Children from five years old want a robot that behaves like a companion. It should roll towards them, turn, dance, talk, listen, and answer a touch on its chest. Parents want it to survive rough hands and run on cells from any shop. We need a remote-control toy robot with a humanoid upper body, glowing eyes, a lit hand, and arms and head that can be set in poses. A child should also find a small place in it to keep a treasure.

It is used indoors on smooth floors. An infrared handset already exists, and the robot must answer it. The robot sells at the cheap end of the middle range, so cost weighs on every choice, but it must not look or feel flimsy.

The maker is a plastic toy factory with its own tool room. Its tools may have simple side pins, but no more elaborate moving cores. Assembly is by hand, with screwdrivers and small bench presses.

| Need | Target or limit |
|---|---|
| Yearly volume | 100,000 |
| Size, standing at rest | at most 230 wide, 180 deep, 300 mm high |
| Mass with cells | at most 900 g |
| Supply | 6 V from AA cells (IEC LR6) |
| Speed on a smooth floor | at least 0.2 m/s |
| Steady driving on one set of cells | at least 1.5 h |
| Head | turns at least 40° each way |
| Child's hand, body held | 2.9 N m at a shoulder, 1.75 N m at an elbow, 2 N m turning the head, 1.5 N m nodding it |
| Handset | 38 kHz infrared, from 3 m in front |
| Safety | EN 71-1 and EN 62115; cells reached only with a tool |

---

### What the toy has to withstand

Driving is light work. I reckon with 0.8 kg. With a tenth of its weight as rolling drag, that is 0.8 × 9.81 × 0.1 = 0.8 N, or 9 mN m at each of two wheels of 45 mm. The hard cases come from the child: a wheel held until it stalls, and an arm or the head forced against its stop.

### Steering, and what stays unpowered

| Choice | Taken | Rejected |
|---|---|---|
| Drive | a geared motor in each of two foot-shaped pods, and a free caster | one motor in a turret that turns away from obstacles: the handset could not steer it |
| Reduction | three spur stages | a 64:1 worm: at an efficiency of 0.4 it stalls at 0.10 N m instead of 0.18, and it locks when a child pushes the toy |
| Cells | low in the back of the lower body | in the chest: 92 g raised 110 mm lifts the centre of mass of 800 g by 13 mm |
| Arms and head | posed by hand | powered: six axes need six more geared motors, too dear here |

The tyres run 149 mm apart. The caster's swivel is 49 mm ahead of their axles and its wheel trails by 7, so the wheelbase is 42 mm going forwards and 56 in reverse. That is short for a tall toy. Each pod therefore carries a roller 87 mm ahead of the axle and another 24 mm behind it. They stand 2 and 5 mm clear of the floor and touch only when the robot tips.

### A drive that may stall

The motor is a size 130, taken at 8,000 rpm free and 5 mN m at its 0.8 A stall. It lies parallel to the axle, 37.5 mm away, so plain spur gears suffice. Each stage has 10 teeth driving 40 at module 0.5. Three stages give 64:1, and the two middle gears are the same piece.

- Speed: 125 rpm free and about 100 loaded; 100/60 × π × 0.045 = 0.24 m/s at 6 V, and 0.2 at about 5.3 V.
- Torque: the cells, fuse and shunt hold a stalled motor to 0.65 A, or 4.1 mN m. Then 0.0041 × 64 × 0.7 = 0.18 N m at the wheel, against the 9 mN m needed.
- Teeth: 0.18 N m at 10 mm is 18 N on the last mesh. Over 5 mm of width, with a form factor of 0.29, the roots see 18/(5 × 0.5 × 0.29) = 25 MPa. Acetal yields at about 65 MPa, so I leave out a slip clutch; a wheel jerked round by hand is still to be tested.
- Heat: the controller is to stop a stalled motor. The fuse behind it trips at 0.6 A, which weaker cells may not reach, so it needs a lower rating.
- Axle: 3 mm steel, with the tyre's centre 5.8 mm beyond the bearing. The whole weight on one wheel bends it with 8 × 5.8/2.65 = 18 MPa.

The gearbox's spigot sits in a boss of the pod's inner shell, which shares the wheel load with the two screwed ears.

### Joints for a child's hand

**Shoulders.** A hollow 16 mm journal lies in the torso's seam. A springy leaf clicks into a ring with 20 notches, 18° apart. Travel is 31° back and 131° forward. At the stop, 2.9 N m acts at 13.1 mm, which is 221 N on a lug rooted over 8.6 × 3.5 mm: 7 MPa in shear and 16 in bending.

**Elbows.** A 7 mm acetal link turns 90° on a pivot between two cheeks. Two greased O-rings squeezed on the pivot hold the pose. At 1.75 N m the link's stem sees 1,750 × 5/572 = 15 MPa.

**Neck.** It turns 45° each way and nods 15° each way, braked by three O-rings. Its hollow stem passes the head's four wires.

### Closing the shells with no screws in front

The lower body, torso and head each split into front and rear shells, screwed from behind. The torso has a spigot that reaches 27 mm down into the lower body. Each pod is screwed to a hip plate, which ties to both body shells. Six long screws, reached through the empty battery bay, close the body on hips and spigot, and the battery door hides them. The pods' screws enter from their inner faces.

The treasure place is a drawer in the belly. It hangs on two runners and clicks shut behind the torso's wall.

### Materials and processes at 100,000 a year

This volume pays for a tool for every moulding. Nearly all of them open in a straight line; only the hips, the crest and the caster cup need side pins.

| Pieces | Material | Process and what it asks |
|---|---|---|
| Shells, arms, hips, trim, wheels | ABS | injection moulding; walls of about 2 mm, 1.6 in the arms, with draft |
| Visor, eyes, hand lens, drawer | PC | injection moulding; the dark visor passes infrared |
| Gears, gearbox, elbow links, detents, caster mount | acetal | injection moulding; runs on steel and flexes |
| Tyres | TPE | injection moulding; stretched on |
| Axles, caster pin | steel C10C | cold heading, then knurling |
| Battery contacts | brass, nickel plated | stamping |
| Contact springs | spring steel, nickel plated | coiling |
| Touch pad | copper | blanking |
| Three boards | FR4 | printed circuits |

Both forearms use the same mouldings, one turned over. The upper arms, pods, hips and eyes are handed and need tools for each side.

Motors, cells, slide switch, push switch, speaker, microphone, LEDs, connectors, dowel pins, O-rings, a washer and 64 screws are bought.

### Power and wiring

Four AA cells lie across the body in series. Ribs beside each plus contact stop a reversed cell from touching it. A base board in the lower body carries the main fuse and takes the leads of cells, motors and microphone. One lead of eight cores rises through the waist to the main board in the chest. The third board, behind the visor, carries the eye LEDs and the infrared receiver. The boards' parts, save sockets and push switch, aren't in the model yet.

No two sockets on a board are alike, so two leads of one board cannot be swapped. Each motor lead passes a bore in the hip, 9.4 mm at its narrowest, with its plug on. The hand's pair runs through the left shoulder and a groove in the elbow link.

### Building and opening it

1. Build gearboxes, pods, head, arms and caster as separate units.
2. Lay head and arms in the torso front, plug in the leads of the head and the left arm, and close the back.
3. Put strip, base board, caster and pods in the lower front shell; lay in the torso and plug it.
4. Close the rear shell through the battery bay, then fit cells, door and drawer.

Trim, latch and neck halves are glued, and battery springs soldered; the factory must say whether it can do both.

Service runs in reverse. The leads of speaker and cells have slack, so an opened shell can stand beside the toy.

### Check against the brief

| Target | Verdict |
|---|---|
| 100,000 a year | suits moulding tools; not costed |
| 230 × 180 × 300 mm | met: about 205 × 161 × 267, forearms forward |
| 900 g | estimated at 0.7 to 0.8 kg; to be weighed |
| 6 V, AA | met: four cells |
| 0.2 m/s | 0.24 calculated at 6 V; missed below about 5.3 V, so part-used cells call for a faster motor or a lower ratio; to be tested |
| 1.5 h | about 2 Ah/0.6 A = 3 h, less as the voltage sags; to be tested |
| Head 40° | met: 45° |
| Child's hand | shoulder lug sees 16 of ABS's 40 MPa, elbow stem 15 of acetal's 65; the whole load paths, neck and nod are to be tested |
| Handset at 3 m | to be tested |
| Talk, listen, answer a touch | speaker, microphone and touch pad drawn; circuits and software to be developed |
| Safety | the door has a captive screw; both standards to be tested |

The trade-offs are mine:

- A straight arm that hangs down meets the pod, so shoulder and elbow each have full travel only once the other is raised.
- The receiver looks forwards only, so commands from behind depend on reflections.
- The caster takes a good share of the weight, which limits the tyres' grip. That must be worked out against the 0.8 N of drag, and the caster moved forwards if it falls short.
- The holding torque of the elbow and neck rings depends on grease and squeeze, and needs trials on first mouldings.

design.py (build123d, millimetres) builds the pieces and their assembly, and ends with product, the parts list, where each made piece names the folder of its shop programs. Its other words: bodies: what moves as one, the first standing still; joins: how the copies of a body hold; joints: a tree, each at 0 in the pose drawn; stops: copies that meet at the end of a range; couples: gears, screws, belts and cables; followers: pushed along until they touch; rolls: how it runs on the floor; springs: their two ends; cables: drawn only; order: each copy with the way it comes from, and how far; show: about six seconds of the product at work; along: threaded on before the wire is fixed; bends: pressed aside as the other moves; limbs: a latch, tab or flap that bends as part of its piece; yearly: how many are made in a year; spec: the ratings, loads, sizes and flows of such a product; drives: what moves each axis; tools: tool points with their payload. Part 1 of 3:

FILE: design.py
"""Remote-control toy robot: moulded shells on two driven pods and a caster, with a head and arms that are posed by hand."""

import math
from bisect import bisect
from functools import cache
from itertools import accumulate

from build123d import *


# ---------------------------------------------------------------- sizes
# Outlines are lists of corners (u, v, radius). The robot faces -y; its left side is +x.
WALL = 2
THIN = 1.6  # wall of the small mouldings
DRAFT, RIB_DRAFT, PIN_DRAFT, SHUT_OFF = 1, 0.75, 0.55, 3
GAP = 0.15  # round a moulding that lies in an opening of another
SCREW, LONG_SCREW, SMALL_SCREW = (2.6, 8), (2.6, 12), (2.2, 6)  # pan-head screws for plastics
PILOT, PILOT_DEPTH = {SCREW: 2.1, SMALL_SCREW: 1.8}, 18
SCREW_HOLE, WELL_D, WELL_FLOOR, SOCKET = 2.9, 5.5, 1.2, 1.2  # a well's socket takes the end of the post in the other shell
PIN_D, PIN_SEAT, PIN_BORE = 2, 1.98, 2.12  # ISO 2338 pins, what holds them, and what runs on them
LIP, LEAD_IN = 1.2, 0.3

# Pods, seen from the side: (y, z, radius)
POD_SEAM = 58
POD_RIM = [(-75, 6.5, 11), (80, 6, 17), (73, 64, 14), (-45, 85, 46), (-79, 39, 44)]
POD_OUTER_FACE = [(-64, 16.5, 6), (68, 16, 11), (57, 53, 12), (-29, 65, 22), (-51, 41, 28)]
POD_INNER_FACE = [(-68, 16, 8), (70, 12, 8), (62, 58, 12), (-40, 73, 26), (-64, 39, 36)]
POD_OUTER_DEPTH, POD_TOE_IN, POD_TUMBLE = 37.5, 0.02, -0.16  # the outer face leans in toward the toe and the top
POD_INNER_DEPTH = 12
POD_JOINT = 11.5  # from the seam to the ends of the posts
POD_SCREWS = [(-31, 70, 85), (-66, 18, 205), (62, 55, 50), (68.5, 33, 5)]  # y, z, and the way to the wall
PANEL = [(-56.5, 21, 3.5), (54, 20.5, 8), (50, 44, 11), (-27, 57.5, 17), (-46, 39, 22)]
PANEL_Z = 35
DISC_AT, DISC_D = (-20, 0.5), 17  # on the panel
PANEL_BARS = [(-9, 11, 14), (-7, 14, 9.3), (-6, 17, 4.6), (-6, 20, -0.1), (21, 48.5, -1.2), (33, 47, 3.5), (33, 43, 8), (-8, 8, -10.8)]  # from, to, height
PANEL_BLOCKS = [(11, 23), (24.6, 36.6), (38.2, 48)]
TOE = (78.7, 28.3, 16, 6)  # x, z, width, height
ROLLERS, ROLLER_D, ROLLER_WIDTH = [(-51, 13), (60, 16)], 22, 5.6  # y, z
HIP_SCREWS = [(-14, 32), (-19, 54), (33, 55), (37, 33)]
HIP_WIRES, HIP_BORE, HIP_PILOT = (12, 53), 9.6, 12  # the bore passes the motor's plug

# Drive, in the gearbox's frame: x from the axle toward the motor, z along the axle
AXLE = (36, 22.5)  # y, z
GEARBOX_X, GEARBOX_RISE = 51.5, 18
MODULE, PINION_TEETH, GEAR_TEETH, SHIFT, BACKLASH = 0.5, 10, 40, 0.3, 0.1
STAGE = GEAR_TEETH / PINION_TEETH  # three stages: 64 to 1
CENTRES = MODULE * (PINION_TEETH + GEAR_TEETH) / 2
GEAR_WIDTH, GEAR_STEP, GEAR_LOW, OUTPUT_WIDTH = 2.3, 3, 1.8, 5  # a stalled wheel puts 18 N on the last mesh: 25 MPa at the roots
CLUSTER_LENGTH = GEAR_STEP + OUTPUT_WIDTH + 0.55
CASE_R, CASE_WALL, CASE_TOP = 12.4, 1.4, GEAR_LOW + GEAR_STEP + CLUSTER_LENGTH + 0.15
CASE_EARS, CASE_SCREW = [(22, 15.8), (22, -15.8)], (51.5, 0)
MOTOR_FACE, MOTOR_LENGTH, MOTOR_D, MOTOR_FLATS, MOTOR_SHAFT = 6.4, 25, 20, 15, 9.5  # size 130 motor
AXLE_D, AXLE_FROM, AXLE_LENGTH = 3, -2.9, 29  # its inner end stands out of the case, and bears on the bench while the wheel is pressed on
COLLAR_D, COLLAR_THICK, COLLAR_FROM = 4.5, 0.8, CASE_TOP - 1
WHEEL_FROM, WHEEL_WIDTH, RIM_D, TYRE_D, TYRE_STRETCH = 17.5, 10, 39, 2 * AXLE[1], 1.2

# Lower body, seen from the front: (x, z, radius)
BASE_SEAM = 12
BASE_BOTTOM, BASE_TOP = 8.5, 104
BASE_RIM = [(-41, BASE_BOTTOM, 10), (41, BASE_BOTTOM, 10), (39, BASE_TOP, 13), (-39, BASE_TOP, 13)]
BASE_FRONT_FACE = [(-29, 22, 7), (29, 22, 7), (20, 84, 6), (-20, 84, 6)]
BASE_FRONT_DEPTH, BASE_FRONT_LEAN = 71, -0.255
BASE_REAR_FACE = [(-34, 15, 4), (34, 15, 4), (33, 97, 6), (-33, 97, 6)]
BASE_REAR_DEPTH, BASE_REAR_LEAN = 58, -0.22
FRONT_SCREWS = [(28, 33.5, -29), (27, 80, -18)]  # x, z, y of the web by which a hip is screwed to the front shell
REAR_SCREWS, HIP_BAR = [(21, 41.4, 31), (21, 70.6, 31)], (9, 5.4, 3.6)  # x, z, y of the hip's bar to which the rear shell is screwed; depth, width and flange of its H section
BASE_BOARD_SIZE, BASE_BOARD_AT, BASE_BOARD_POSTS = (30, 34), (0, -20.5, 68.5), (9, 13)
MIC_D, MIC_HIGH = 6, 2.7  # electret capsule behind the port in the strip
GROOVE_HALF, GROOVE_SIDES = 9.6, 12  # at the strip, and the slope of its sides
GROOVE_LOW, GROOVE_HIGH = (-50, 17), (-24.5, 92)
STRIP_Z, STRIP_SIZE, STRIP_DOT, STRIP_FLANGE = 57.7, (8, 60), 34.3, 1.4
HIP_PLATE = [(-42, 22, 4), (BASE_SEAM, 21.4, 0), (51.6, 23.7, 4), (35.2, 89, 5), (BASE_SEAM, 90.4, 0), (-20.5, 90, 5)]
HIP_SPACER = [(-37, 25.5, 4), (46.8, 26.5, 4), (38, 62, 5), (-25.6, 62, 5)]
HIP_BACK, HIP_FACE, HIP_WEB = 34.5, 42.5, 1.6
CASTER_Y, CASTER_D, CASTER_TRAIL, CASTER_WHEEL = -13, 34.6, 7, (20, 12)
MOUNT_R, MOUNT_Z, STEM_D, STEM_TOP = 20, 26, 5.6, 48.3  # with this length of stem and the trail, it swivels up to a friction of 0.3
CASTER_PIN, CASTER_PIN_HEAD, CASTER_FORK = 17, (3.2, 0.8), 8.3
SWITCH_SIZE, SWITCH_KNOB, SWITCH_TRAVEL, SWITCH_PITCH = (12.7, 6.7, 6.3), 3.9, 2.2, 4.7  # SS-12D10 slide switch
SWITCH_AT = (0, BASE_SEAM + SWITCH_SIZE[1] / 2 + 0.1, BASE_BOTTOM + WALL + 0.2)
CELL_ZS, CELL_D, CELL_LENGTH = [34.1 + 14.6 * k for k in range(4)], 14.3, 50.3  # AA, IEC LR6
BAY_HALF, BAY_DEPTH, DOOR_THICK = 28, 17.4, 1.8
BAY = (-BAY_HALF, BAY_HALF, CELL_ZS[0] - 7.7, CELL_ZS[-1] + 7.7, 1)
BATTERY_DOOR = [(-30, 20.3, 2), (30, 20.3, 2), (30, 87.6, 2), (6, 87.6, 1.5), (6, 95.2, 4), (-6, 95.2, 4), (-6, 87.6, 1.5), (-30, 87.6, 2)]
DOOR_SCREW_Z, DOOR_BOSS, DOOR_TABS = 91, 0.8, (-16, 16)
DOOR_SCREW, DOOR_WAIST = (2.6, 14), (1.8, 8.6)  # a captive screw, and the diameter and length of its plain shank
CONTACT_THICK, TANG, TANG_REACH, TANG_FOLD = 0.5, 5, 1.68, 2.8
CONTACT_WIDTH, GUARD_HIGH, GUARD_PROUD = 6, 9, 0.6  # ribs beside each plus contact pass the pip of a cell, but not its flat end

# Torso rows: z, half width, front, back
TORSO = [(103.6, 28.7, -9, 37), (108, 32.5, -11, 40), (114, 34.2, -12, 41), (125, 36.4, -14, 41.5), (135, 38.3, -18.5, 41), (141, 39.6, -24.5, 40.5), (147, 41.8, -30.3, 39.5),
         (156, 48, -36.3, 38.5), (166, 54.5, -38.5, 37.5), (174, 57, -37.5, 36), (182, 57, -34.5, 34), (191, 54.5, -28.7, 31), (197.5, 50, -24.8, 28), (200.6, 43, -23, 26.5),
         (203, 35, -21.5, 25), (207.5, 30.5, -20, 23.5)]
CHEST_POWER, BACK_POWER = 2.2, 2.5
SEAM_BEND = (112, 152)  # between these heights the seam runs from the plane of the lower body's to that of the shoulders
SADDLE_Z, SADDLE_R = 200.5, 78
TORSO_SCREWS = [(27, 193, -8), (22, 118, 9.5)]  # x, z, y of the post's end
WAIST, WAIST_BOTTOM, WAIST_SCREWS = (18, 8), 77, (11, 81)  # half sizes of the spigot, its end, and x, z of the screws that draw it to the lower body
BELLY_TOP, BELLY_R = 146, 68
BELLY_BACK = ((3.5, 104), (-6.5, 138))  # (y, z) of the wall behind the drawer
BELLY_RINGS = [(101, 8.2, 27.4, 0), (129.6, -0.9, 30.9, 13), (130.2, -1.3, 31.1, 13), (149, -1.3, 34.3, 0)]  # z, y of the centre, radius, tilt; the middle two make the arched step
RUNNER_X, RUNNER_Z, RUNNER_THICK, RUNNER_END, SLEEVE_END = 20, 135.5, 2, 26, 2  # the drawer's runners, and y where they and their sleeves end
BELLY_FLOOR, BELLY_HALF = 104.4, ((100, 27.5), (150, 33.5))  # (z, half width) of the opening
LATCH_WIDTH, LATCH_Z, LATCH_FRONT, LATCH_SLOPE = 17, (100.5, 112.4), -28, 10
THUMB_R, THUMB_DEPTH, THUMB_Y = 10, 0.7, -22.6  # the hollow in the latch's top
CATCH_WIDTH, CATCH_THICK, BARB, BARB_ANGLE, CATCH_ROOT = 8.4, 2, 0.8, 50, -16.4
BUTTON_Z, BUTTON_D, BUTTON_SEAT, BUTTON_TRAVEL, BUTTON_PLAY = 174, 9, 33, 0.3, 0.4  # the play keeps the chest from holding the switch down
BADGE_Z, BADGE_SIZE = 186, (7, 8.8)
TOUCH_AT, TOUCH_D, TOUCH_THICK, TOUCH_TURN = (-24.5, -31.5, 170.5), 15, 0.2, 18
BOARD_SIZE, BOARD_THICK, BOARD_AT, BOARD_HOLES = (64, 38), 1.6, (0, -16, 168.5), (27.5, 14.5)
BOARD_HOLE = 2.4
JST = {"ZH": (1.5, 3, 3.5, 4.5), "PH": (2, 3.9, 4.5, 6), "XH": (2.5, 4.9, 5.8, 7)}  # a socket's pitch, its length over the outer pins, depth and height
PLUGS = {"two-way": ("PH", 2), "three-way": ("PH", 3), "four-way": ("PH", 4), "eight-way": ("PH", 8), "fine": ("ZH", 2), "supply": ("XH", 2)}  # no two on one board are alike
SOCKETS = {"Speaker": ("Main", 17, -14.5, "two-way"), "Hand": ("Main", -15, 14.5, "three-way"), "Head": ("Main", 0, 14.5, "four-way"), "Touch": ("Main", 15, 14.5, "fine"),
           "Body": ("Main", -7, -14.5, "eight-way"), "Eyes": ("Eye", 0, 0, "four-way"), "Torso": ("Base", 0, -6.5, "eight-way"), "Battery": ("Base", 0, 1, "supply"),
           "Left motor": ("Base", -9.5, 1, "two-way"), "Right motor": ("Base", 9.5, 1, "three-way"), "Microphone": ("Base", 1, -13, "fine")}  # board, place on it, kind
SPEAKER_Z, SPEAKER_D, SPEAKER_SEAT, SPEAKER_DEPTH, CLAMP_HALF = 166, 36, 30, 6, 23

# Neck and head
NECK_D, NECK_SHELF, NECK_JOURNAL, NECK_TURN = 31, (192.4, 194), 18, 45
NECK_TOP, NECK_FLANGE, NECK_STEM, STOP_RIB = 212.5, 26, 11.4, 2.4
NOD_Z, NOD_X, NOD_JOURNAL, NOD = 220, 18.3, 9, 15
CORD, SQUEEZED = 1.5, 1.22  # O-rings that brake the neck, in silicone grease
HEAD_Z = 237
HEAD_HALF, HEAD_BACK = (47.8, 32, 29.3), 29
HEAD_POWERS = (3.2, 3.15, 2.8, 2.5)  # in plan, at the crown, at the chin, in section
HEAD_SCREWS = [(15, 255.6, -9), (30, 220, -8)]  # x, z, y of the post's end
CREST, CREST_PROUD, CREST_TAB = [(-38, -9.5, 10), (0, -18, 90), (38, -9.5, 10), (38, 9.5, 10), (0, 18, 90), (-38, 9.5, 10)], 1, 1.6
CHIN_NOTCH, GATE_FLAT = (18.5, 18.3), 209  # how far the notch reaches to the front and the rear
VISOR_Z, VISOR_SIZE = 241, (87, 22)
EYE_X, EYE_D = 31.5, 19
EYE_BOARD_Y, EYE_BOARD_HOLES = -14.4, (6.5, 14.6)
MOUTH = [(0, 221, 1), (4.8, 224.8, 0.6), (-4.8, 224.8, 0.6)]
EAR_D, EAR_BACK, EAR_FACE = 26, 41.5, 52.7

# Arms: the shoulder's frame has x along its axis; the forearm's has x along it and z along the elbow's axis
SHOULDER, SHOULDER_DROP, SHOULDER_RANGE, CLICK = (48.6, 173), 11, (-31, 131), 18
JOURNAL_D, JOURNAL_FLAT, DETENT_R, DETENT_AT, LUG_R = 16, 6.8, 12, (6, 10), 15.5
LEAF_SPAN, LEAF_Y, LEAF_THICK, LEAF_PRELOAD = 22, 12.5, 1.1, 0.3
CAP_PROFILE = [(-0.2, 21), (2, 23.6), (5.5, 24.3), (11, 23.2), (16, 19.8), (20, 13)]
CAP_FACE, CAP_SLANT = (61.7, 167.2), 23
BAND_AT, BAND_SLANT = (66.2, 165), 30
BAND_PROFILE = [(-8.5, 18), (-4, 19.6), (0, 20.2), (3, 19), (4.8, 16)]
ARM_SECTIONS = [(56.5, 187.5, 11.6, 15.4), (83.2, 130.5, 9, 9.2)]  # x, z, half sizes across and from front to back
ARM_SCREWS = [(59.4, 184.6, -4), (72.6, 151.5, 2.5)]  # x, z, y of the post's end
ELBOW, ELBOW_RANGE = (78.5, 136), 90
LINK_HALF, LINK_R, LINK_BEVEL, STEM_HALF, FORK, PIVOT_D = 3.5, 8, 0.4, 5, 5.4, 6
LINK_SCREW, LINK_WEB, LINK_RIB = 27, 1.6, 36  # where the link is screwed into the forearm, and where its tail bears
FORK_BOSS, CHEEK_BORE, CHEEK_DRAFT = 2.4, 14.8, 14  # the cheeks close round bosses on the fork, and hold its halves together
ELBOW_RING, RING_POCKET = (5.5, 2), (8.9, 2.6)  # bore and cord of the two O-rings that grip the elbow's pivot, in silicone grease, and their pockets in the link
CHEEK = [(-9.2, -9.2, 9), (9.2, -9.2, 9), (9.2, 3.5, 6), (6.3, 8.6, 3.6), (-6.3, 8.6, 3.6), (-9.2, 3.5, 6)]
CHEEK_FACE = 14.5
BAND_PEG = (65.8, 165.2, 2.8)  # x, z, diameter
FOREARM_PROFILE = [(10.4, 7), (13.5, 7.7), (17, 10.5), (22, 14.4), (32, 19.6), (48, 23), (64, 21.8), (74, 17.7)]
FOREARM_SCREWS = (59, 16.6)
HAND_R, HAND_BACK, LENS_R = 15.7, 66.6, 9.5
POSE = {1: (14, 79), -1: (-4, 66)}


# ---------------------------------------------------------------- shapes
FRONT = Plane.XZ  # u = x, v = z, height toward -y
SIDE = Plane.YZ  # u = y, v = z, height toward +x


def sin(degrees):
    return math.sin(math.radians(degrees))


def cos(degrees):
    return math.cos(math.radians(degrees))


def tan(degrees):
    return math.tan(math.radians(degrees))


def rect(u0, u1, v0, v1, r=0):
    return [(u0, v0, r), (u1, v0, r), (u1, v1, r), (u0, v1, r)]


def oblong(u, v, width, height, r=None):
    """A rectangle about (u, v); without r, its ends are round."""
    return rect(u - width / 2, u + width / 2, v - height / 2, v + height / 2, min(width, height) / 2 - 0.05 if r is None else r)


def bends(corners, inset=0):
    """For each corner of a polygon that is moved inward by inset: where its arc starts, its tip, where the arc ends, and the cosine of half its turn."""
    spots = [Vector(u, v) for u, v, _ in corners]
    way = math.copysign(1, sum(a.cross(b).Z for a, b in zip(spots, spots[1:] + spots[:1])))
    for k, spot in enumerate(spots):
        come, go = (spot - spots[k - 1]).normalized(), (spots[(k + 1) % len(spots)] - spot).normalized()
        turn = math.atan2(come.cross(go).Z, come.dot(go))
        tip = spot + Vector(0, 0, way).cross(come + go).normalized() * (inset / math.cos(turn / 2))
        r = max(corners[k][2] - inset * math.copysign(1, turn * way), 0.2) if corners[k][2] else 0
        reach = r * abs(math.tan(turn / 2))
        yield tip - come * reach, tip, tip + go * reach, math.cos(turn / 2)


def outline(corners, inset=0):
    """The closed wire of a polygon with rounded corners, moved inward by inset."""
    arcs, edges = list(bends(corners, inset)), []
    for (a, tip, c, weight), following in zip(arcs, arcs[1:] + arcs[:1]):
        if a != c:
            edges.append(Edge.make_three_point_arc(a, (a + c + tip * (2 * weight)) / (2 + 2 * weight), c))
        edges.append(Edge.make_line(c, following[0]))
    return Wire(edges)


def prism(at, corners, start, end, draft=0, inset=0):
    """The outline at height start over the plane, drawn to end; it narrows on the way by the draft."""
    first = at.offset(start) * outline(corners, inset)
    if not draft:
        return Solid.extrude(Face(first), at.z_dir * (end - start))
    return Solid.make_loft([first, at.offset(end) * outline(corners, inset + abs(end - start) * tan(draft))], ruled=True)


def peg(at, u, v, start, end, d, draft=0):
    """A round of diameter d at height start over the plane, drawn to end; it narrows on the way by the draft."""
    base, length = Plane(at.from_local_coords((u, v, start)), at.x_dir, at.z_dir * math.copysign(1, end - start)), abs(end - start)
    return Solid.make_cone(d / 2, d / 2 - length * tan(draft), length, base) if draft else Solid.make_cylinder(d / 2, length, base)


def bore(at, u, v, mouth, end, d, draft=0, lead=LEAD_IN):
    """A hole with a lead-in at its mouth."""
    return peg(at, u, v, mouth, end, d, draft) + peg(at, u, v, mouth, mouth + math.copysign(lead + 0.2, end - mouth), d + 2 * lead, 45)


def turned(profile, axis=Axis.Z):
    """A solid of revolution from corners (along the axis, radius, corner radius)."""
    across = Vector(0, 1, 0) if axis == Axis.Z else Vector(0, 0, 1)
    return Solid.revolve(Plane((0, 0, 0), axis.direction, axis.direction.cross(across)) * Face(outline(profile)), 360, axis)


def pillow(at, rim, face, depth, lean, full, inset=0):
    """A half shell's form: it swells from the outline rim on the plane to the flat outline face, depth above it and leaning along u and v. full 0.55 is a quarter ellipse; more is squarer."""
    net, crown = [], depth - inset * math.hypot(1, *lean)
    for high, blend in ((0, 0), (full, 0.1 * full), (1, 1 - 0.9 * full), (1, 1)):
        arcs = bends([[a + (b - a) * blend for a, b in zip(p, q)] for p, q in zip(rim, face)], inset)
        row = [(at.from_local_coords((p.X, p.Y, high * (crown + lean[0] * p.X + lean[1] * p.Y))), w) for a, tip, c, weight in arcs for p, w in ((a, 1), (tip, weight), (c, 1))]
        net.append(row + row[:1])
    spans = [slice(3 * k + first, 3 * k + last) for k in range(len(rim)) for first, last in ((0, 3), (2, 4))]
    flanks = [Face.make_bezier_surface([[p for p, _ in row[s]] for row in net], [[w for _, w in row[s]] for row in net]) for s in spans]
    ends = [Face(Wire([Edge.make_bezier(*(p for p, _ in row[s]), weights=[w for _, w in row[s]]) for s in spans])) for row in (net[0], net[-1])]
    return Solid(Shell(flanks + ends)).fix()


def arch(x, lo, hi, foot, crown, power):
    """A section across X: from lo to hi at height foot, and over the crown. Power 2 is an ellipse; more is fuller. The flanks lean in for draft."""
    mid, half, high = (lo + hi) / 2, (hi - lo) / 2, crown - foot
    lean = min(tan(1.5) * high, 0.5 * half)
    turns = [k * math.pi / 200 for k in range(201)]
    rise = [abs(math.sin(t)) ** (2 / power) if 0 < k < 200 else 0 for k, t in enumerate(turns)]
    fine = [Vector(x, mid + (half - lean * r) * math.copysign(abs(math.cos(t)) ** (2 / power), math.cos(t)), foot + high * r) for t, r in zip(turns, rise)]
    run = [0, *accumulate((b - a).length for a, b in zip(fine, fine[1:]))]
    spots = [(bisect(run, s := run[-1] * k / 10) - 1, s) for k in range(1, 10)]
    points = [fine[0], *(fine[i] + (fine[i + 1] - fine[i]) * ((s - run[i]) / (run[i + 1] - run[i])) for i, s in spots), fine[-1]]
    ways = [Vector(0, -lean, way * high).normalized() * (run[-1] / 10) for way in (1, -1)]
    return Wire([Edge.make_spline(points, ways, parameters=list(range(11)), scale=False), Edge.make_line(fine[-1], fine[0])])


def even(rows, count):
    """Rows at even steps, on curves that pass through the given ones and never overshoot them."""
    steps = [math.hypot(b[0] - a[0], max(abs(v - u) for u, v in zip(a[1:], b[1:]))) for a, b in zip(rows, rows[1:])]
    rates = [[(v - u) / h for u, v in zip(a, b)] for a, b, h in zip(rows, rows[1:], steps)]
    slopes = [rates[0], *([2 * p * q / (p + q) if p * q > 0 else 0 for p, q in zip(a, b)] for a, b in zip(rates, rates[1:])), rates[-1]]
    out = []
    for i in range(count):
        s, k = i * sum(steps) / (count - 1), 0
        while k < len(steps) - 1 and s > steps[k]:
            s, k = s - steps[k], k + 1
        t, h = s / steps[k], steps[k]
        out.append([(1 + 2 * t) * (1 - t) ** 2 * a + t * (1 - t) ** 2 * h * p + t * t * (3 - 2 * t) * b + t * t * (t - 1) * h * q for a, b, p, q in zip(rows[k], rows[k + 1], slopes[k], slopes[k + 1])])
    return out


def both(shapes):
    """The shapes, and their mirror images on the right side."""
    return [s for shape in shapes for s in (shape, shape.mirror(Plane.YZ))]


def behind(shape, origin, normal):
    """The shape without what lies beyond a plane."""
    return shape - peg(Plane(origin, z_dir=normal), 0, 0, 0, 150, 400)


def drum(at, start, end, d):
    """A round along the plane's u for a piece that is split along its axis: its ends lean in with the height, for draft."""
    return at * (peg(SIDE, 0, 0, start - 1, end + 1, d) & prism(Plane.XY, rect(start - 0.02, end + 0.02, -d, d), -1.5, d, RIB_DRAFT))


def spun(profile, inset=0):
    """A smooth solid about X through (x, radius)."""
    curve = Edge.make_spline([(x, 0, r) for x, r in profile])
    if inset:
        curve = Edge.make_spline([curve @ t + Vector(0, 1, 0).cross(curve % t) * inset for t in (k / 15 for k in range(16))])
    a, b = curve @ 0, curve @ 1
    side = Wire([curve, *Wire.make_polygon([b, (b.X, 0, 0), (a.X, 0, 0), a], close=False).edges()])
    return Solid.revolve(Face(side), 360, Axis.X)


def bump(at, corners, start, end, round_by):
    """A raised pad whose top edge is rounded."""
    pad = prism(at, corners, start, end, 2)
    return pad.fillet(round_by, pad.faces().sort_by(Axis(at.origin, at.z_dir))[-1].edges())


def dowel(length, d=PIN_D):
    with BuildPart() as part:
        Cylinder(d / 2, length, align=(Align.CENTER, Align.CENTER, Align.MIN))
        chamfer(part.edges().filter_by(GeomType.CIRCLE), d / 10)
    return part.part


def teeth(count, shift, turn=0):
    """The face of an involute gear of 20 degrees with round roots, with a tooth on X before the turn."""
    pitch = MODULE * count / 2
    base, tip, root = pitch * cos(20), pitch + MODULE * (0.9 + shift), pitch - MODULE * (1.25 - shift)
    involute = lambda r: math.sqrt(max(r / base, 1) ** 2 - 1) - math.acos(min(base / r, 1))
    half = lambda r: math.degrees((math.pi / 2 + 2 * shift * tan(20) - BACKLASH / 2 / MODULE) / count + involute(pitch) - involute(r))
    at = lambda r, angle: Vector(r * cos(angle), r * sin(angle))
    low = root + 0.3 * MODULE
    foot, edges = max(base, low + 0.05), []
    for mid in (turn + 360 * k / count for k in range(count)):
        rise, fall = ([at(r, mid + way * half(r)) for r in (low, foot, (foot + tip) / 2, tip)] for way in (-1, 1))
        edges += [Edge.make_line(*rise[:2]), Edge.make_three_point_arc(*rise[1:]), Edge.make_line(rise[3], fall[3]), Edge.make_three_point_arc(*fall[:0:-1]), Edge.make_line(fall[1], fall[0])]
        edges.append(Edge.make_three_point_arc(fall[0], at(root, mid + 180 / count), at(low, mid + 360 / count - half(low))))
    return Face(Wire(edges))


# ---------------------------------------------------------------- features of the shells; a screw points up its plane, and joint is where its post ends
def pilot(at, u, v, joint, far, screw=SCREW):
    """The hole in which a screw cuts its thread."""
    return peg(at, u, v, joint, joint + max(min(far - joint, PILOT_DEPTH), -PILOT_DEPTH), PILOT[screw], RIB_DRAFT)


def post(at, u, v, joint, far, screw=SCREW):
    """A boss for a tapping screw."""
    return peg(at, u, v, joint, far, 2 * screw[0], -RIB_DRAFT) - pilot(at, u, v, joint, far, screw)


def rib(at, corners, tip, far):
    return prism(at, corners, tip, far, -RIB_DRAFT)


def tie(at, u, v, way, tip, far):
    """A rib from a boss to the wall beside it."""
    return rib(Plane(at.from_local_coords((u, v, 0)), at.x_dir * cos(way) + at.y_dir * sin(way), at.z_dir), rect(2.3, 14, -0.5, 0.5), tip, far)


def tube(at, u, v, tip, far):
    """The wall of a screw's well."""
    return peg(at, u, v, tip, far, WELL_D + 2.2, -RIB_DRAFT)


def well(at, u, v, joint, far, socket=True):
    """The way in for the screw's head, the hole for its shank, and the socket for the post."""
    cuts = [peg(at, u, v, joint - WELL_FLOOR, far, WELL_D, -RIB_DRAFT), peg(at, u, v, joint - WELL_FLOOR, joint, SCREW_HOLE)]
    return cuts + [peg(at, u, v, joint, joint + SOCKET, 2 * SCREW[0] + 0.3)] * socket


def seat(at, u, v, height):
    """The place of a screw whose head bears at that height."""
    return at.location * Pos(u, v, height) * Rot(180, 0, 0)


def lip(at, corners, way):
    """The tongue that runs along a shell's rim, into the rebate of the other."""
    return prism(at, corners, 0, way * LIP, inset=1.05) - prism(at, corners, 0, way * LIP, inset=WALL)


def rebate(at, corners, way):
    return prism(at, corners, -way, way * (LIP + 0.15), inset=0.95) - prism(at, corners, -2 * way, 2 * way * LIP, inset=WALL + 0.9)


def window(corners, start, end, inset=0):
    """An opening that is seen from the front, between two heights."""
    return prism(FRONT, corners, start, end, RIB_DRAFT, inset - (end - start) / 2 * tan(RIB_DRAFT))


def inlay(form, opening, flanges, start, end, sunk):
    """A piece that fills a window from inside, so far under the skin, with flanges behind the wall."""
    with BuildPart() as part:
        add(window(opening, start, end, 0.05) & form(sunk))
        for flange in flanges:
            add(prism(FRONT, flange, start, end, RIB_DRAFT) & form(WALL + 0.05))
        add(form(WALL + 1.3), mode=Mode.SUBTRACT)
    return part.part


# ---------------------------------------------------------------- pods (the left one; the right is its mirror image)
POD = SIDE.offset(POD_SEAM)
POD_WALL = POD_SEAM - POD_INNER_DEPTH  # the inner face, where the hip bears
PANEL_PLANE = Plane((POD_SEAM + POD_OUTER_DEPTH + POD_TUMBLE * PANEL_Z, 0, PANEL_Z), (POD_TOE_IN, 1, 0), (1, -POD_TOE_IN, -POD_TUMBLE))


def gearbox_plane(side=1):
    return Plane((side * GEARBOX_X, *AXLE), (0, -cos(GEARBOX_RISE), sin(GEARBOX_RISE)), (side, 0, 0))


@cache
def pod_outer_form(inset=0):
    return pillow(POD, POD_RIM, POD_OUTER_FACE, POD_OUTER_DEPTH, (POD_TOE_IN, POD_TUMBLE), 0.58, inset)


@cache
def pod_inner_form(inset=0):
    return pillow(POD, POD_RIM, POD_INNER_FACE, POD_INNER_DEPTH, (0, 0), 0.64, inset).mirror(POD)


def pod_notches(outer):
    """Where the rollers and, in the outer shell, the wheel come through the sole."""
    way = 1 if outer else -1
    slot = lambda y, z, half, depth: prism(POD, rect(y - half, y + half, 0, z + 1.5), -way * 2, way * depth, SHUT_OFF)
    return [slot(y, z, ROLLER_D / 2 + 0.8, ROLLER_WIDTH / 2 + 0.3) for y, z in ROLLERS] + [slot(AXLE[0], ROLLERS[0][1], 21.2, GEARBOX_X + WHEEL_FROM + WHEEL_WIDTH + 1.2 - POD_SEAM)] * outer


@cache
def make_left_pod_outer():
    with BuildPart() as room:
        add(pod_outer_form(WALL))
        add([post(POD, y, z, POD_JOINT, 45) for y, z, _ in POD_SCREWS] + [tie(POD, y, z, way, POD_JOINT + 2, 45) for y, z, way in POD_SCREWS], mode=Mode.SUBTRACT)
        for y, z in ROLLERS:
            add(rib(POD, rect(y - 0.7, y + 0.7, 0, z + 4), ROLLER_WIDTH / 2 + 0.3, 45) - prism(POD, oblong(y, z, 4, PIN_BORE + 0.1, 0), 0, 9, RIB_DRAFT), mode=Mode.SUBTRACT)  # a fork for the pin's end
    with BuildPart() as part:
        add(pod_outer_form())
        add(room.part, mode=Mode.SUBTRACT)
        add([prism(POD, PANEL, 22, 45), window(oblong(*TOE), 53.5, 85), rebate(POD, POD_RIM, 1), *pod_notches(True)], mode=Mode.SUBTRACT)
    return part.part


@cache
def make_left_pod_inner():
    box = gearbox_plane()
    ear = CASE_TOP - CASE_WALL
    tubes, posts = [tube(POD, y, z, POD_JOINT + SOCKET, -15) for y, z, _ in POD_SCREWS], [post(box, u, v, ear, -8) for u, v in CASE_EARS]
    with BuildPart() as room:
        add(pod_inner_form(WALL))
        add(tubes + posts + [tie(POD, y, z, way, -0.5, -15) for y, z, way in POD_SCREWS], mode=Mode.SUBTRACT)
        add([peg(POD, y, z, -ROLLER_WIDTH / 2 - 0.3, -15, 4.6, -RIB_DRAFT) - bore(POD, y, z, -ROLLER_WIDTH / 2 - 0.3, -7.5, PIN_SEAT) for y, z in ROLLERS], mode=Mode.SUBTRACT)
        add(peg(box, 0, 0, 0, -8, 8.8, -DRAFT) - peg(box, 0, 0, 0, -8, 6.15, DRAFT), mode=Mode.SUBTRACT)  # takes the gearbox's spigot, and with it the wheel's load
    with BuildPart() as part:
        add(pod_inner_form())
        add(room.part, mode=Mode.SUBTRACT)
        add(lip(POD, POD_RIM, 1))
        add([fitting.split(POD) for fitting in tubes + posts])
        add([cut for y, z, _ in POD_SCREWS for cut in well(POD, y, z, POD_JOINT, -15)], mode=Mode.SUBTRACT)
        add([*pod_notches(False), prism(Plane.XY, rect(POD_SEAM, POD_SEAM + 2, AXLE[0] - 21, AXLE[0] + 21), 0, 9)], mode=Mode.SUBTRACT)
        with Locations(SIDE.offset(POD_WALL + WALL)):
            with Locations(*HIP_SCREWS):
                Hole(SCREW_HOLE / 2, WALL + 0.5)
            with Locations(HIP_WIRES):
                Hole(HIP_PILOT / 2 + 0.1, WALL + 0.5)
    return part.part


@cache
def make_left_pod_panel():
    """Mock machinery on a plate behind the pod's window; z = 0 is the pod's outer face."""
    opening = [(y + 0.03, (z - PANEL_Z) * math.hypot(1, POD_TUMBLE) + 0.3, r) for y, z, r in PANEL]
    field, (u, v) = 0.5 - WALL, DISC_AT
    with BuildPart() as part:
        add(prism(Plane.XY, opening, -WALL - 1.3, -WALL, inset=-1.4))
        add(prism(Plane.XY, opening, -WALL, field, inset=0.3))
        add([bump(Plane.XY, oblong((a + b) / 2, height, b - a, 3.7, 1.6), field, 0.4, 1.3) for a, b, height in PANEL_BARS])
        add(bump(Plane.XY, oblong(6.3, -7.6, 3.6, 8, 1.6), field, 0.3, 1.2))
        add([bump(Plane.XY, rect(a, b, -11.8, -4.2, 1.2), field, 0.7, 0.7) for a, b in PANEL_BLOCKS])
        add([prism(Plane.XY, rect(a, b, -11.8, -4.2, 2), -4, -1.2, DRAFT, THIN) for a, b in PANEL_BLOCKS], mode=Mode.SUBTRACT)
        add(Pos(u, v) * turned([(field, 0, 0), (1.2, 0, 0), (1.2, DISC_D / 2 + 0.45, 0), (2.2, DISC_D / 2 + 0.5, 0), (2.2, 11.7, 0.8), (field, 14.2, 0)]))
        add(Pos(u, v) * turned([(-4, 0, 0), (-0.3, 0, 0), (-0.3, 11.3, 0), (-4, 13, 0)]), mode=Mode.SUBTRACT)
        add(peg(Plane.XY, u, v, -0.3, -2.6, 6))
        with Locations(DISC_AT):
            Hole(1.5, 5)
    return part.part


def make_pod_disc():
    with BuildPart() as part:
        with BuildSketch(Plane.XZ):
            with BuildLine():
                Polyline((0, 2.4), (0, -3.4), (1.15, -3.4), (1.45, -3), (1.45, 0), (DISC_D / 2, 0), (DISC_D / 2, 1))
                TangentArc((0, 2.4), (DISC_D / 2, 1), tangent=(1, 0))
            make_face()
        revolve(axis=Axis.Z)
    return part.part


@cache
def make_left_toe_insert():
    return inlay(pod_outer_form, oblong(*TOE), [oblong(TOE[0] - 0.5, TOE[1], 8, TOE[3] + 4, 1)], 58.5, 80, 0.7)


def make_roller():
    half = ROLLER_WIDTH / 2
    with BuildPart() as part:
        Cylinder(ROLLER_D / 2, ROLLER_WIDTH)
        fillet(part.edges().filter_by(GeomType.CIRCLE), 0.8)
        with BuildSketch(Plane.XY.offset(0.9), Plane.XY.offset(-half - 0.9)):
            Circle(ROLLER_D / 2 - 1.8)
            Circle(2.6, mode=Mode.SUBTRACT)
        extrude(amount=half, mode=Mode.SUBTRACT)
        Hole(PIN_BORE / 2)
    return part.part


def hip_holes(side=1):
    """The holes across the webs and the bars, each with the way in which it is open."""
    webs = [(peg(FRONT, side * x, z, -y - 4, 90, SCREW_HOLE), "-Y") for x, z, y in FRONT_SCREWS]
    return webs + [(peg(FRONT, side * x, z, HIP_BAR[0] + 1 - y, -90, PILOT[SCREW] - 0.15, -PIN_DRAFT), "+Y") for x, z, y in REAR_SCREWS]


@cache
def make_left_hip():
    """The plate in the lower body's side and the spacer that carries the pod. Two webs are screwed to the front shell, and the rear shell is screwed to two bars."""
    def form(inset):
        bevel = [SIDE.offset(x) * outline(HIP_PLATE, inset + more) for x, more in ((HIP_BACK, 0), (HIP_FACE - 2 - inset / 2, 0.2), (HIP_FACE - inset, 2.4 - inset / 2))]
        return [Solid.make_loft(bevel, ruled=True), prism(SIDE, HIP_SPACER, HIP_FACE - inset, POD_WALL - inset, DRAFT, inset + 0.2)]

    deep, wide, flange = HIP_BAR
    with BuildPart() as room:
        add(form(THIN))
        add([peg(SIDE, y, z, POD_WALL - 8, POD_WALL, 2 * SCREW[0], -RIB_DRAFT) for y, z in HIP_SCREWS], mode=Mode.SUBTRACT)
    with BuildPart() as part:
        add(form(0))
        add(prism(SIDE, [(42, 46, 0), (48.5, 46, 1), (44.5, 62, 1), (40.5, 62, 0)], HIP_BACK, HIP_BACK + 1.4))  # hooks behind the rear shell's wall
        add(room.part, mode=Mode.SUBTRACT)
        root = lambda z: (POD_WALL if z < HIP_SPACER[2][1] else HIP_FACE) - 1
        for x, z, y in FRONT_SCREWS:
            channel = [(y + u, z + way * v, 0) for way in (1, -1) for u, v in ((0.05, 4.6), (6, 4.6), (6, 3.4), (HIP_WEB - 0.05, 3.4))[::way]]
            add(rib(SIDE, channel, x - 3.8, root(z)))
        for x, z, y in REAR_SCREWS:
            add([prism(SIDE, oblong(y - 0.03 - depth, z, flange, wide, 0), x - 3.5, root(z), -PIN_DRAFT) for depth in (flange / 2, deep - flange / 2)])
            add(rib(SIDE, oblong(y - deep / 2, z, deep - flange, 1.2, 0), x + 3, root(z)))
        add(peg(SIDE, *HIP_WIRES, POD_WALL - 1, POD_WALL + WALL, HIP_PILOT, DRAFT))  # pilot, and way for the motor's lead
        add([pin for pin, _ in hip_holes()], mode=Mode.SUBTRACT)
        add([pilot(SIDE, y, z, POD_WALL, HIP_BACK) for y, z in HIP_SCREWS] + [peg(SIDE, *HIP_WIRES, HIP_FACE, POD_SEAM, HIP_BORE, DRAFT)], mode=Mode.SUBTRACT)
    return part.part


def make_right_pod_outer():
    return mirror(make_left_pod_outer(), Plane.YZ)


def make_right_pod_inner():
    return mirror(make_left_pod_inner(), Plane.YZ)


def make_right_pod_panel():
    return mirror(make_left_pod_panel(), Plane.YZ)


def make_right_toe_insert():
    return mirror(make_left_toe_insert(), Plane.YZ)


def make_right_hip():
    return mirror(make_left_hip(), Plane.YZ)


# ---------------------------------------------------------------- drive
MOTOR_U = 3 * CENTRES
GEAR_PINS = (CENTRES, 2 * CENTRES)
CASE = oblong(MOTOR_U / 2, 0, MOTOR_U + 2 * CASE_R, 2 * CASE_R)


def case_flange():
    with BuildSketch() as flange:
        add(Face(outline(CASE)))
        with Locations((CASE_EARS[0][0], 0)):
            SlotCenterToCenter(2 * CASE_EARS[0][1], 7, rotation=90)
        with Locations((CASE_SCREW[0] - 3, 0)):
            SlotCenterToCenter(6, 6.4)
    return flange.sketch


def motor_pocket(start, end, grow):
    """The motor's outline, larger by grow at start and with draft toward end."""
    return peg(Plane.XY, MOTOR_U, 0, start, end, MOTOR_D + 2 * grow, -RIB_DRAFT) & prism(Plane.XY, oblong(MOTOR_U, 0, MOTOR_FLATS + 2 * grow, 30, 0), start, end, -RIB_DRAFT)


def make_gearbox_case():
    ear, bearing, carriers = CASE_TOP - CASE_WALL, GEAR_LOW + GEAR_STEP - 0.4, [GEAR_LOW + lift - 0.05 for lift in (GEAR_STEP, 0)]
    with BuildPart() as part:
        add(prism(Plane.XY, CASE, ear, 0, DRAFT, 0.2))
        extrude(Pos(0, 0, ear) * case_flange(), amount=CASE_WALL)
        add(peg(Plane.XY, *CASE_SCREW, ear, CASE_TOP - 7.8, 5.4, RIB_DRAFT))
        add(prism(Plane.XY, CASE, CASE_TOP, CASE_WALL, DRAFT, CASE_WALL), mode=Mode.SUBTRACT)
        add([peg(Plane.XY, 0, 0, 0, -2.6, 6, DRAFT), peg(Plane.XY, 0, 0, CASE_WALL, bearing, 6, DRAFT)] + [peg(Plane.XY, u, 0, 0, -2.2, 4.6, DRAFT) for u in GEAR_PINS])
        add([peg(Plane.XY, u, 0, CASE_WALL, top, 4, DRAFT) for u, top in zip(GEAR_PINS, carriers)])  # carry the clusters
        for way in (1, -1):  # ledges under the motor, with a step that centres it
            add(prism(Plane.XY, rect(MOTOR_U - 0.8, MOTOR_U + 0.8, way * 6, way * (CASE_R - 0.8)), CASE_WALL, MOTOR_FACE + 2.5, RIB_DRAFT))
        add(prism(Plane.XY, rect(MOTOR_U + 5.5, MOTOR_U + CASE_R - 0.8, -0.8, 0.8), CASE_WALL, MOTOR_FACE + 2.5, RIB_DRAFT))  # takes the thrust of the mesh
        add(motor_pocket(MOTOR_FACE, CASE_TOP, 0.03), mode=Mode.SUBTRACT)
        add([bore(Plane.XY, 0, 0, bearing, -3, AXLE_D + 0.28, RIB_DRAFT), peg(Plane.XY, MOTOR_U, 0, -1, 3, 4.6), pilot(Plane.XY, *CASE_SCREW, CASE_TOP, CASE_TOP - 6.4, SMALL_SCREW)], mode=Mode.SUBTRACT)
        add([bore(Plane.XY, u, 0, top, -1, PIN_SEAT, lead=0.2) for u, top in zip(GEAR_PINS, carriers)] + [peg(Plane.XY, u, v, 0, CASE_TOP, SCREW_HOLE) for u, v in CASE_EARS], mode=Mode.SUBTRACT)
    return part.part


def terminal_window():
    return prism(Plane.XY, rect(MOTOR_U + 6.3, MOTOR_U + 12, -5, 5), MOTOR_FACE + MOTOR_LENGTH - 4, 40, -SHUT_OFF)


def make_gearbox_cover():
    top, end, keeper = CASE_TOP + CASE_WALL, MOTOR_FACE + MOTOR_LENGTH + 0.2, CASE_TOP - GEAR_STEP
    with BuildPart() as part:
        extrude(Pos(0, 0, CASE_TOP) * case_flange(), amount=CASE_WALL)
        add(motor_pocket(end + 1.2, top, 1.35))
        add([peg(Plane.XY, 0, 0, top, WHEEL_FROM - 0.3, 6.4, DRAFT)] + [peg(Plane.XY, u, 0, top, top + 2, 4.6, DRAFT) for u in GEAR_PINS])
        add(peg(Plane.XY, 2 * CENTRES, 0, CASE_TOP, keeper, 5, DRAFT))  # keeps the first cluster down
        add([motor_pocket(end, CASE_TOP - 1, 0.15), terminal_window(), peg(Plane.XY, MOTOR_U, 0, end - 1, 40, 10.2)], mode=Mode.SUBTRACT)
        add([bore(Plane.XY, 0, 0, CASE_TOP, WHEEL_FROM, AXLE_D + 0.22, RIB_DRAFT, 0.2), peg(Plane.XY, *CASE_SCREW, 0, top, 2.5)], mode=Mode.SUBTRACT)
        add([bore(Plane.XY, u, 0, mouth, top + 1, PIN_D + 0.05 + 2 * (top + 1 - mouth) * tan(RIB_DRAFT), RIB_DRAFT) for u, mouth in zip(GEAR_PINS, (CASE_TOP, keeper))] + [peg(Plane.XY, u, v, 0, top, SCREW_HOLE) for u, v in CASE_EARS], mode=Mode.SUBTRACT)
    return part.part


PINION_HUB = GEAR_LOW + MOTOR_SHAFT - MOTOR_FACE


def make_motor_pinion():
    """Pressed on the motor's 2 mm shaft by a flat ram, until that stops on the shaft's tip."""
    with BuildPart() as part:
        extrude(teeth(PINION_TEETH, SHIFT), amount=GEAR_WIDTH + 0.2, dir=(0, 0, 1))
        add(peg(Plane.XY, 0, 0, 0, -PINION_HUB, 3.9, 0.5))
        add(bore(Plane.XY, 0, 0, GEAR_WIDTH + 0.2, -PINION_HUB, 1.94), mode=Mode.SUBTRACT)
    return part.part


def make_cluster_gear():
    with BuildPart() as part:
        extrude(teeth(GEAR_TEETH, -SHIFT, 180 / GEAR_TEETH), amount=GEAR_WIDTH, dir=(0, 0, 1))
        extrude(Pos(0, 0, GEAR_WIDTH) * teeth(PINION_TEETH, SHIFT), amount=CLUSTER_LENGTH - GEAR_WIDTH, dir=(0, 0, 1))
        add([peg(Plane.XY, 0, 0, CLUSTER_LENGTH / 2, end, PIN_BORE, -PIN_DRAFT) for end in (0, CLUSTER_LENGTH)], mode=Mode.SUBTRACT)
    return part.part

def make_output_gear():
    """Pressed on the axle's knurl, up to the collar."""
    hub = COLLAR_FROM - GEAR_LOW - 2 * GEAR_STEP
    with BuildPart() as part:
        extrude(teeth(GEAR_TEETH, -SHIFT, 180 / GEAR_TEETH), amount=OUTPUT_WIDTH, dir=(0, 0, 1))
        add(turned([(2, 3.1, 0), (2, 7.5, 0), (OUTPUT_WIDTH, 7.6, 0), (OUTPUT_WIDTH, 0, 0), (hub, 0, 0), (hub, 3, 0)]), mode=Mode.SUBTRACT)
        add(bore(Plane.XY, 0, 0, hub, 0, AXLE_D - 0.06), mode=Mode.SUBTRACT)
    return part.part


def make_axle():
    """Knurled under the output gear and the wheel."""
    with BuildPart() as part:
        add(dowel(AXLE_LENGTH, AXLE_D))
        with Locations((0, 0, COLLAR_FROM - AXLE_FROM)):
            Cylinder(COLLAR_D / 2, COLLAR_THICK, align=(Align.CENTER, Align.CENTER, Align.MIN))
    return part.part


def make_drive_wheel():
    """Pressed on until the axle meets the floor of its bore."""
    rim, hole, floor = RIM_D / 2, (AXLE_D - 0.04) / 2, AXLE_FROM + AXLE_LENGTH - WHEEL_FROM
    with BuildPart() as part:
        with BuildSketch(Plane.XZ):
            Polygon((hole + 0.4, 0), (3.2, 0), (3.3, 4.2), (rim - 1.6, 4.2), (rim - 1.5, 0), (rim + 1.2, 0), (rim + 1.2, 1), (rim + 0.1, 1), (rim - 0.1, WHEEL_WIDTH), (rim - 1.5, WHEEL_WIDTH),
                    (rim - 1.6, 5.8), (3.3, 5.8), (3.2, WHEEL_WIDTH), (0, WHEEL_WIDTH), (0, floor), (hole, floor), (hole, 1), align=None)
        revolve(axis=Axis.Z)
    return part.part


def make_tyre():
    with BuildPart() as part:
        Cylinder(TYRE_D / 2, WHEEL_WIDTH - 1, align=(Align.CENTER, Align.CENTER, Align.MIN))
        fillet(part.edges().filter_by(GeomType.CIRCLE), 1)
        Hole((RIM_D - TYRE_STRETCH) / 2)
        with PolarLocations(TYRE_D / 2 + 0.3, 20, 9):
            Cylinder(0.8, 3 * WHEEL_WIDTH, mode=Mode.SUBTRACT)
    return part.part


# ---------------------------------------------------------------- lower body
BASE = FRONT.offset(-BASE_SEAM)
BASE_BOARD = Plane(BASE_BOARD_AT, (-1, 0, 0), (0, 1, 0))
GROOVE_SLOPE = math.degrees(math.atan2(GROOVE_HIGH[0] - GROOVE_LOW[0], GROOVE_HIGH[1] - GROOVE_LOW[1]))
STRIP_PLANE = Plane((0, GROOVE_LOW[0] + (STRIP_Z - GROOVE_LOW[1]) * tan(GROOVE_SLOPE) + WALL / cos(GROOVE_SLOPE), STRIP_Z), (1, 0, 0), (0, -cos(GROOVE_SLOPE), sin(GROOVE_SLOPE)))


def rear_y(z, depth=0):
    """The back of the lower body at that height, or a plane so far inside it."""
    return BASE_SEAM + BASE_REAR_DEPTH + BASE_REAR_LEAN * z - depth


def rear_slab(outer, inner):
    """What lies between two depths under the back of the lower body."""
    return prism(SIDE, [(rear_y(0, inner), 0, 0), (rear_y(0, outer), 0, 0), (rear_y(110, outer), 110, 0), (rear_y(110, inner), 110, 0)], -45, 45)


def cell_y(z):
    return rear_y(z, BAY_DEPTH) + CELL_D / 2 * math.hypot(1, BASE_REAR_LEAN) + 0.02


@cache
def base_front_form(inset=0):
    floor = [(-36, 4, 0), (*GROOVE_LOW, 2), (*GROOVE_HIGH, 5), (-14, 100, 0), (-14, 110, 0), (-70, 110, 0), (-70, 4, 0)]
    sides = prism(STRIP_PLANE.offset(WALL), rect(-GROOVE_HALF, GROOVE_HALF, -70, 70), -15, 25, -GROOVE_SIDES, 15 * tan(GROOVE_SIDES) - inset)
    groove = prism(SIDE, floor, -20, 20, inset=-inset) & sides
    return pillow(BASE, BASE_RIM, BASE_FRONT_FACE, BASE_FRONT_DEPTH, (0, BASE_FRONT_LEAN), 0.84, inset) - groove


@cache
def base_rear_form(inset=0):
    bay = prism(FRONT, rect(*BAY), -28, -75, -RIB_DRAFT, 0.2 - 0.8 * inset) & rear_slab(-5, BAY_DEPTH + 0.8 * inset)
    recess = prism(FRONT, [(x, z + 0.45 * (z > CELL_ZS[0]), r) for x, z, r in BATTERY_DOOR], -28, -75, inset=-GAP - 0.6 * inset) & rear_slab(-5, DOOR_THICK + 0.8 * inset)
    return pillow(BASE, BASE_RIM, BASE_REAR_FACE, BASE_REAR_DEPTH, (0, BASE_REAR_LEAN), 0.78, inset).mirror(BASE).cut(bay, recess)


def base_notches(front):
    """The openings at the seam: for the hips, the waist, and the caster or the switch."""
    way, (half, depth), slot = -1 if front else 1, WAIST, (SWITCH_KNOB + SWITCH_TRAVEL) / 2 + 0.4
    edge = BASE_SEAM + way * depth - 0.05 * front  # the spigot is drawn against the rear one
    waist = prism(Plane.XY, [(-half - 0.1, BASE_SEAM - way, 0), (half + 0.1, BASE_SEAM - way, 0), (half, edge, 0), (-half, edge, 0)], 99, 106)
    sole = prism(Plane.XY, mount_outline(BASE_SEAM + 1), 5, 16, inset=-GAP) if front else prism(Plane.XY, rect(-slot, slot, BASE_SEAM - 1, SWITCH_AT[1] + SWITCH_KNOB / 2 + 0.4), 5, SWITCH_AT[2])
    hip = [(y - way * (y == BASE_SEAM), z, r) for y, z, r in HIP_PLATE if way * (y - BASE_SEAM) >= 0]
    return [*both([prism(SIDE, hip, 32, 45)]), waist, sole]


def mount_outline(back):
    return [(-MOUNT_R, CASTER_Y - MOUNT_R, MOUNT_R - 0.3), (MOUNT_R, CASTER_Y - MOUNT_R, MOUNT_R - 0.3), (MOUNT_R + 0.5, back, 0), (-MOUNT_R - 0.5, back, 0)]


def mount_slots():
    return both([prism(FRONT, rect(MOUNT_R, MOUNT_R + 8, MOUNT_Z - 0.05, MOUNT_Z + WALL + 0.05), 18.1, -BASE_SEAM - 1, -RIB_DRAFT)])


@cache
def make_base_front():
    with BuildPart() as room:
        add(base_front_form(WALL))
        add([post(FRONT, side * x, z, -y, 60) for x, z, y in FRONT_SCREWS for side in (1, -1)], mode=Mode.SUBTRACT)
        for u, v in base_board_outline()[1]:
            add([post(BASE_BOARD, u, v, 0, -25, SMALL_SCREW), peg(BASE_BOARD, -u, v, 0, -25, 2.8, -RIB_DRAFT)], mode=Mode.SUBTRACT)  # the board lies on two posts and two pins
        add([rail.cut(*mount_slots()) for rail in both([rib(FRONT, rect(MOUNT_R + 2.4, MOUNT_R + 3.4, 0, MOUNT_Z + 6), -BASE_SEAM + 2, 60)])], mode=Mode.SUBTRACT)  # rails for the caster's mount
    with BuildPart() as part:
        add(base_front_form())
        add(room.part, mode=Mode.SUBTRACT)
        add(rebate(BASE, BASE_RIM, 1), mode=Mode.SUBTRACT)
        add([*base_notches(True), prism(FRONT, oblong(0, STRIP_Z, *STRIP_SIZE, 2.5), 15, 60)], mode=Mode.SUBTRACT)
    return part.part


def base_board_outline():
    u, v = BASE_BOARD_POSTS
    return oblong(0, 0, *BASE_BOARD_SIZE, 2), [(u, v), (-u, -v)]


def make_base_board():
    """Where the leads of the lower body meet the one from the torso"""
    return bare_board(*base_board_outline())


def contact_places():
    """Side and lower cell's height of each plate: three bridges, then the two terminals."""
    return [(1, CELL_ZS[0]), (-1, CELL_ZS[1]), (1, CELL_ZS[2]), (-1, CELL_ZS[0]), (-1, CELL_ZS[3])]


def tab_windows():
    foot = BATTERY_DOOR[0][1]
    section = [(rear_y(z, depth), z, 0) for z, depth in ((foot - 3, 4.5), (foot + 3.4, 4.5), (foot + 3.4, 1), (foot - GAP, 1), (foot - GAP, WALL), (foot - 3, WALL))]
    return [prism(SIDE, section, x - 4.3, x + 4.3) for x in DOOR_TABS]


def rear_screws():
    """x, z, and the height of the end of each well in the battery bay: four on the hips' bars, two on the torso's spigot."""
    return [(side * x, z, -y) for x, z, y in [*REAR_SCREWS, (*WAIST_SCREWS, BASE_SEAM + WAIST[1])] for side in (1, -1)]


def cell_guards():
    """A rib on each side of each plus contact."""
    for k, z in enumerate(CELL_ZS):
        for rise in (way * (CONTACT_WIDTH / 2 + 0.9) for way in (1, -1)):
            ends = sorted((-1) ** k * x for x in (CONTACT_X - GUARD_PROUD, BAY_HALF + 0.6))
            yield prism(FRONT, rect(*ends, z + rise - 0.6, z + rise + 0.6), -rear_y(z + rise, BAY_DEPTH - GUARD_HIGH), -rear_y(z + rise, BAY_DEPTH + 0.6), -RIB_DRAFT)


@cache
def make_base_rear():
    screws, door = rear_screws(), -rear_y(DOOR_SCREW_Z, -DOOR_BOSS)
    half, back, top = SWITCH_SIZE[0] / 2 + 0.2, SWITCH_AT[1] + SWITCH_SIZE[1] / 2 + 0.1, SWITCH_AT[2] + SWITCH_SIZE[2] + 0.2
    hook = [(half, 0, 0), (half + 1.1, 0, 0), (half + 1.1, top + 1.1, 0), (half - 1.1, top + 1.1, 0), (half - 1.1, top, 0), (half, top, 0)]
    with BuildPart() as room:
        add(base_rear_form(WALL))
        add([tube(FRONT, x, z, joint, -75) & rear_slab(BAY_DEPTH, 90) for x, z, joint in screws], mode=Mode.SUBTRACT)
        add([*both([rib(FRONT, hook, -BASE_SEAM, -75)]), rib(FRONT, rect(-0.55, 0.55, 0, top - 3), -back, -75)], mode=Mode.SUBTRACT)  # the switch's pocket
        add(rib(FRONT, [(-2.6, BAY[3] + 0.8, 0), (2.6, BAY[3] + 0.8, 0), (2.6, DOOR_SCREW_Z + 2.6, 2.5), (-2.6, DOOR_SCREW_Z + 2.6, 2.5)], door + DOOR_SCREW[1] + 1, -75), mode=Mode.SUBTRACT)  # takes the door's screw
    with BuildPart() as part:
        add(base_rear_form())
        add(room.part, mode=Mode.SUBTRACT)
        add([lip(BASE, BASE_RIM, 1).cut(prism(BASE, rect(-22, 22, 0, 110), -1, 2), prism(BASE, rect(-45, 45, 19.5, 92), -1, 2)), *cell_guards()])
        add([prism(FRONT, rect(-15, 15, z + 6.8, z + 7.8), -rear_y(z + 7.3, BAY_DEPTH - 3.6), -rear_y(z + 7.3, BAY_DEPTH + 0.6), -DRAFT) for z in CELL_ZS[:3]])  # between the cells
        add([cut for x, z, joint in screws for cut in well(FRONT, x, z, joint, -rear_y(z, BAY_DEPTH - 2), False)], mode=Mode.SUBTRACT)
        add([*base_notches(False), *tab_windows()], mode=Mode.SUBTRACT)
        add([pilot(FRONT, 0, DOOR_SCREW_Z, door + DOOR_WAIST[1], -30), peg(FRONT, 0, DOOR_SCREW_Z, door + DOOR_WAIST[1], door, SCREW_HOLE, -RIB_DRAFT)], mode=Mode.SUBTRACT)  # the undone thread spins free in the wider part
        add([prism(FRONT, oblong(side * (BAY_HALF - 0.75), z, 1, TANG, 0), -rear_y(z, BAY_DEPTH + 3), -rear_y(z, BAY_DEPTH - 1)) for z in CELL_ZS for side in (1, -1)], mode=Mode.SUBTRACT)
    return part.part


PORT = (STRIP_DOT - STRIP_Z) / cos(GROOVE_SLOPE)  # along the strip


def make_front_strip():
    width, length = STRIP_SIZE[0], STRIP_SIZE[1] / cos(GROOVE_SLOPE)
    with BuildPart() as part:
        with BuildSketch():
            RectangleRounded(width + 4, length + 2.6, 2)
        extrude(amount=-STRIP_FLANGE)
        with BuildSketch():
            RectangleRounded(width - 0.3, length - 0.8, 2.4)
        extrude(amount=0.5)
        with BuildSketch(Plane.XY.offset(-STRIP_FLANGE)):  # the microphone's cup
            with Locations((0, PORT)):
                Circle(MIC_D / 2 + 1.1)
                Circle(MIC_D / 2 + 0.05, mode=Mode.SUBTRACT)
        extrude(amount=-2.2)
        with Locations((0, PORT, 0.5)):
            CounterSinkHole(0.7, 1.2, 3)
    return part.part


def make_caster_mount():
    """Slides into the rails of the front shell; the caster's stem turns in it in grease"""
    back = BASE_SEAM - 0.1
    with BuildPart() as part:
        add(prism(Plane.XY, mount_outline(back), MOUNT_Z, BASE_BOTTOM + 1.5, DRAFT))
        with BuildSketch(Plane.XY.offset(MOUNT_Z)):
            add(Face(outline(mount_outline(back))))
            with Locations((0, (back - 18) / 2)):
                Rectangle(2 * MOUNT_R + 10, back + 18)
        extrude(amount=WALL)
        add(peg(Plane.XY, 0, CASTER_Y, MOUNT_Z + WALL, STEM_TOP - 0.3, STEM_D + 3.6, RIB_DRAFT))
        add([prism(Plane.XY, mount_outline(back), MOUNT_Z, 0, -DRAFT, THIN + 0.3), peg(Plane.XY, 0, CASTER_Y, MOUNT_Z, STEM_TOP, STEM_D + 0.25, RIB_DRAFT)], mode=Mode.SUBTRACT)
    return part.part


def caster_bore(side):
    """The pin is pressed in through the cup's side, until its head stops on the fork."""
    steps = [(6, 0), (6, PIN_SEAT / 2), (CASTER_FORK - LEAD_IN, PIN_SEAT / 2), (CASTER_FORK + 0.5, CASTER_PIN_HEAD[0] / 2 + 0.2), (60, 2.4), (60, 0)]
    return turned([(side * x, r, 0) for x, r in steps], Axis.X).translate((0, -CASTER_TRAIL, CASTER_WHEEL[0] / 2))
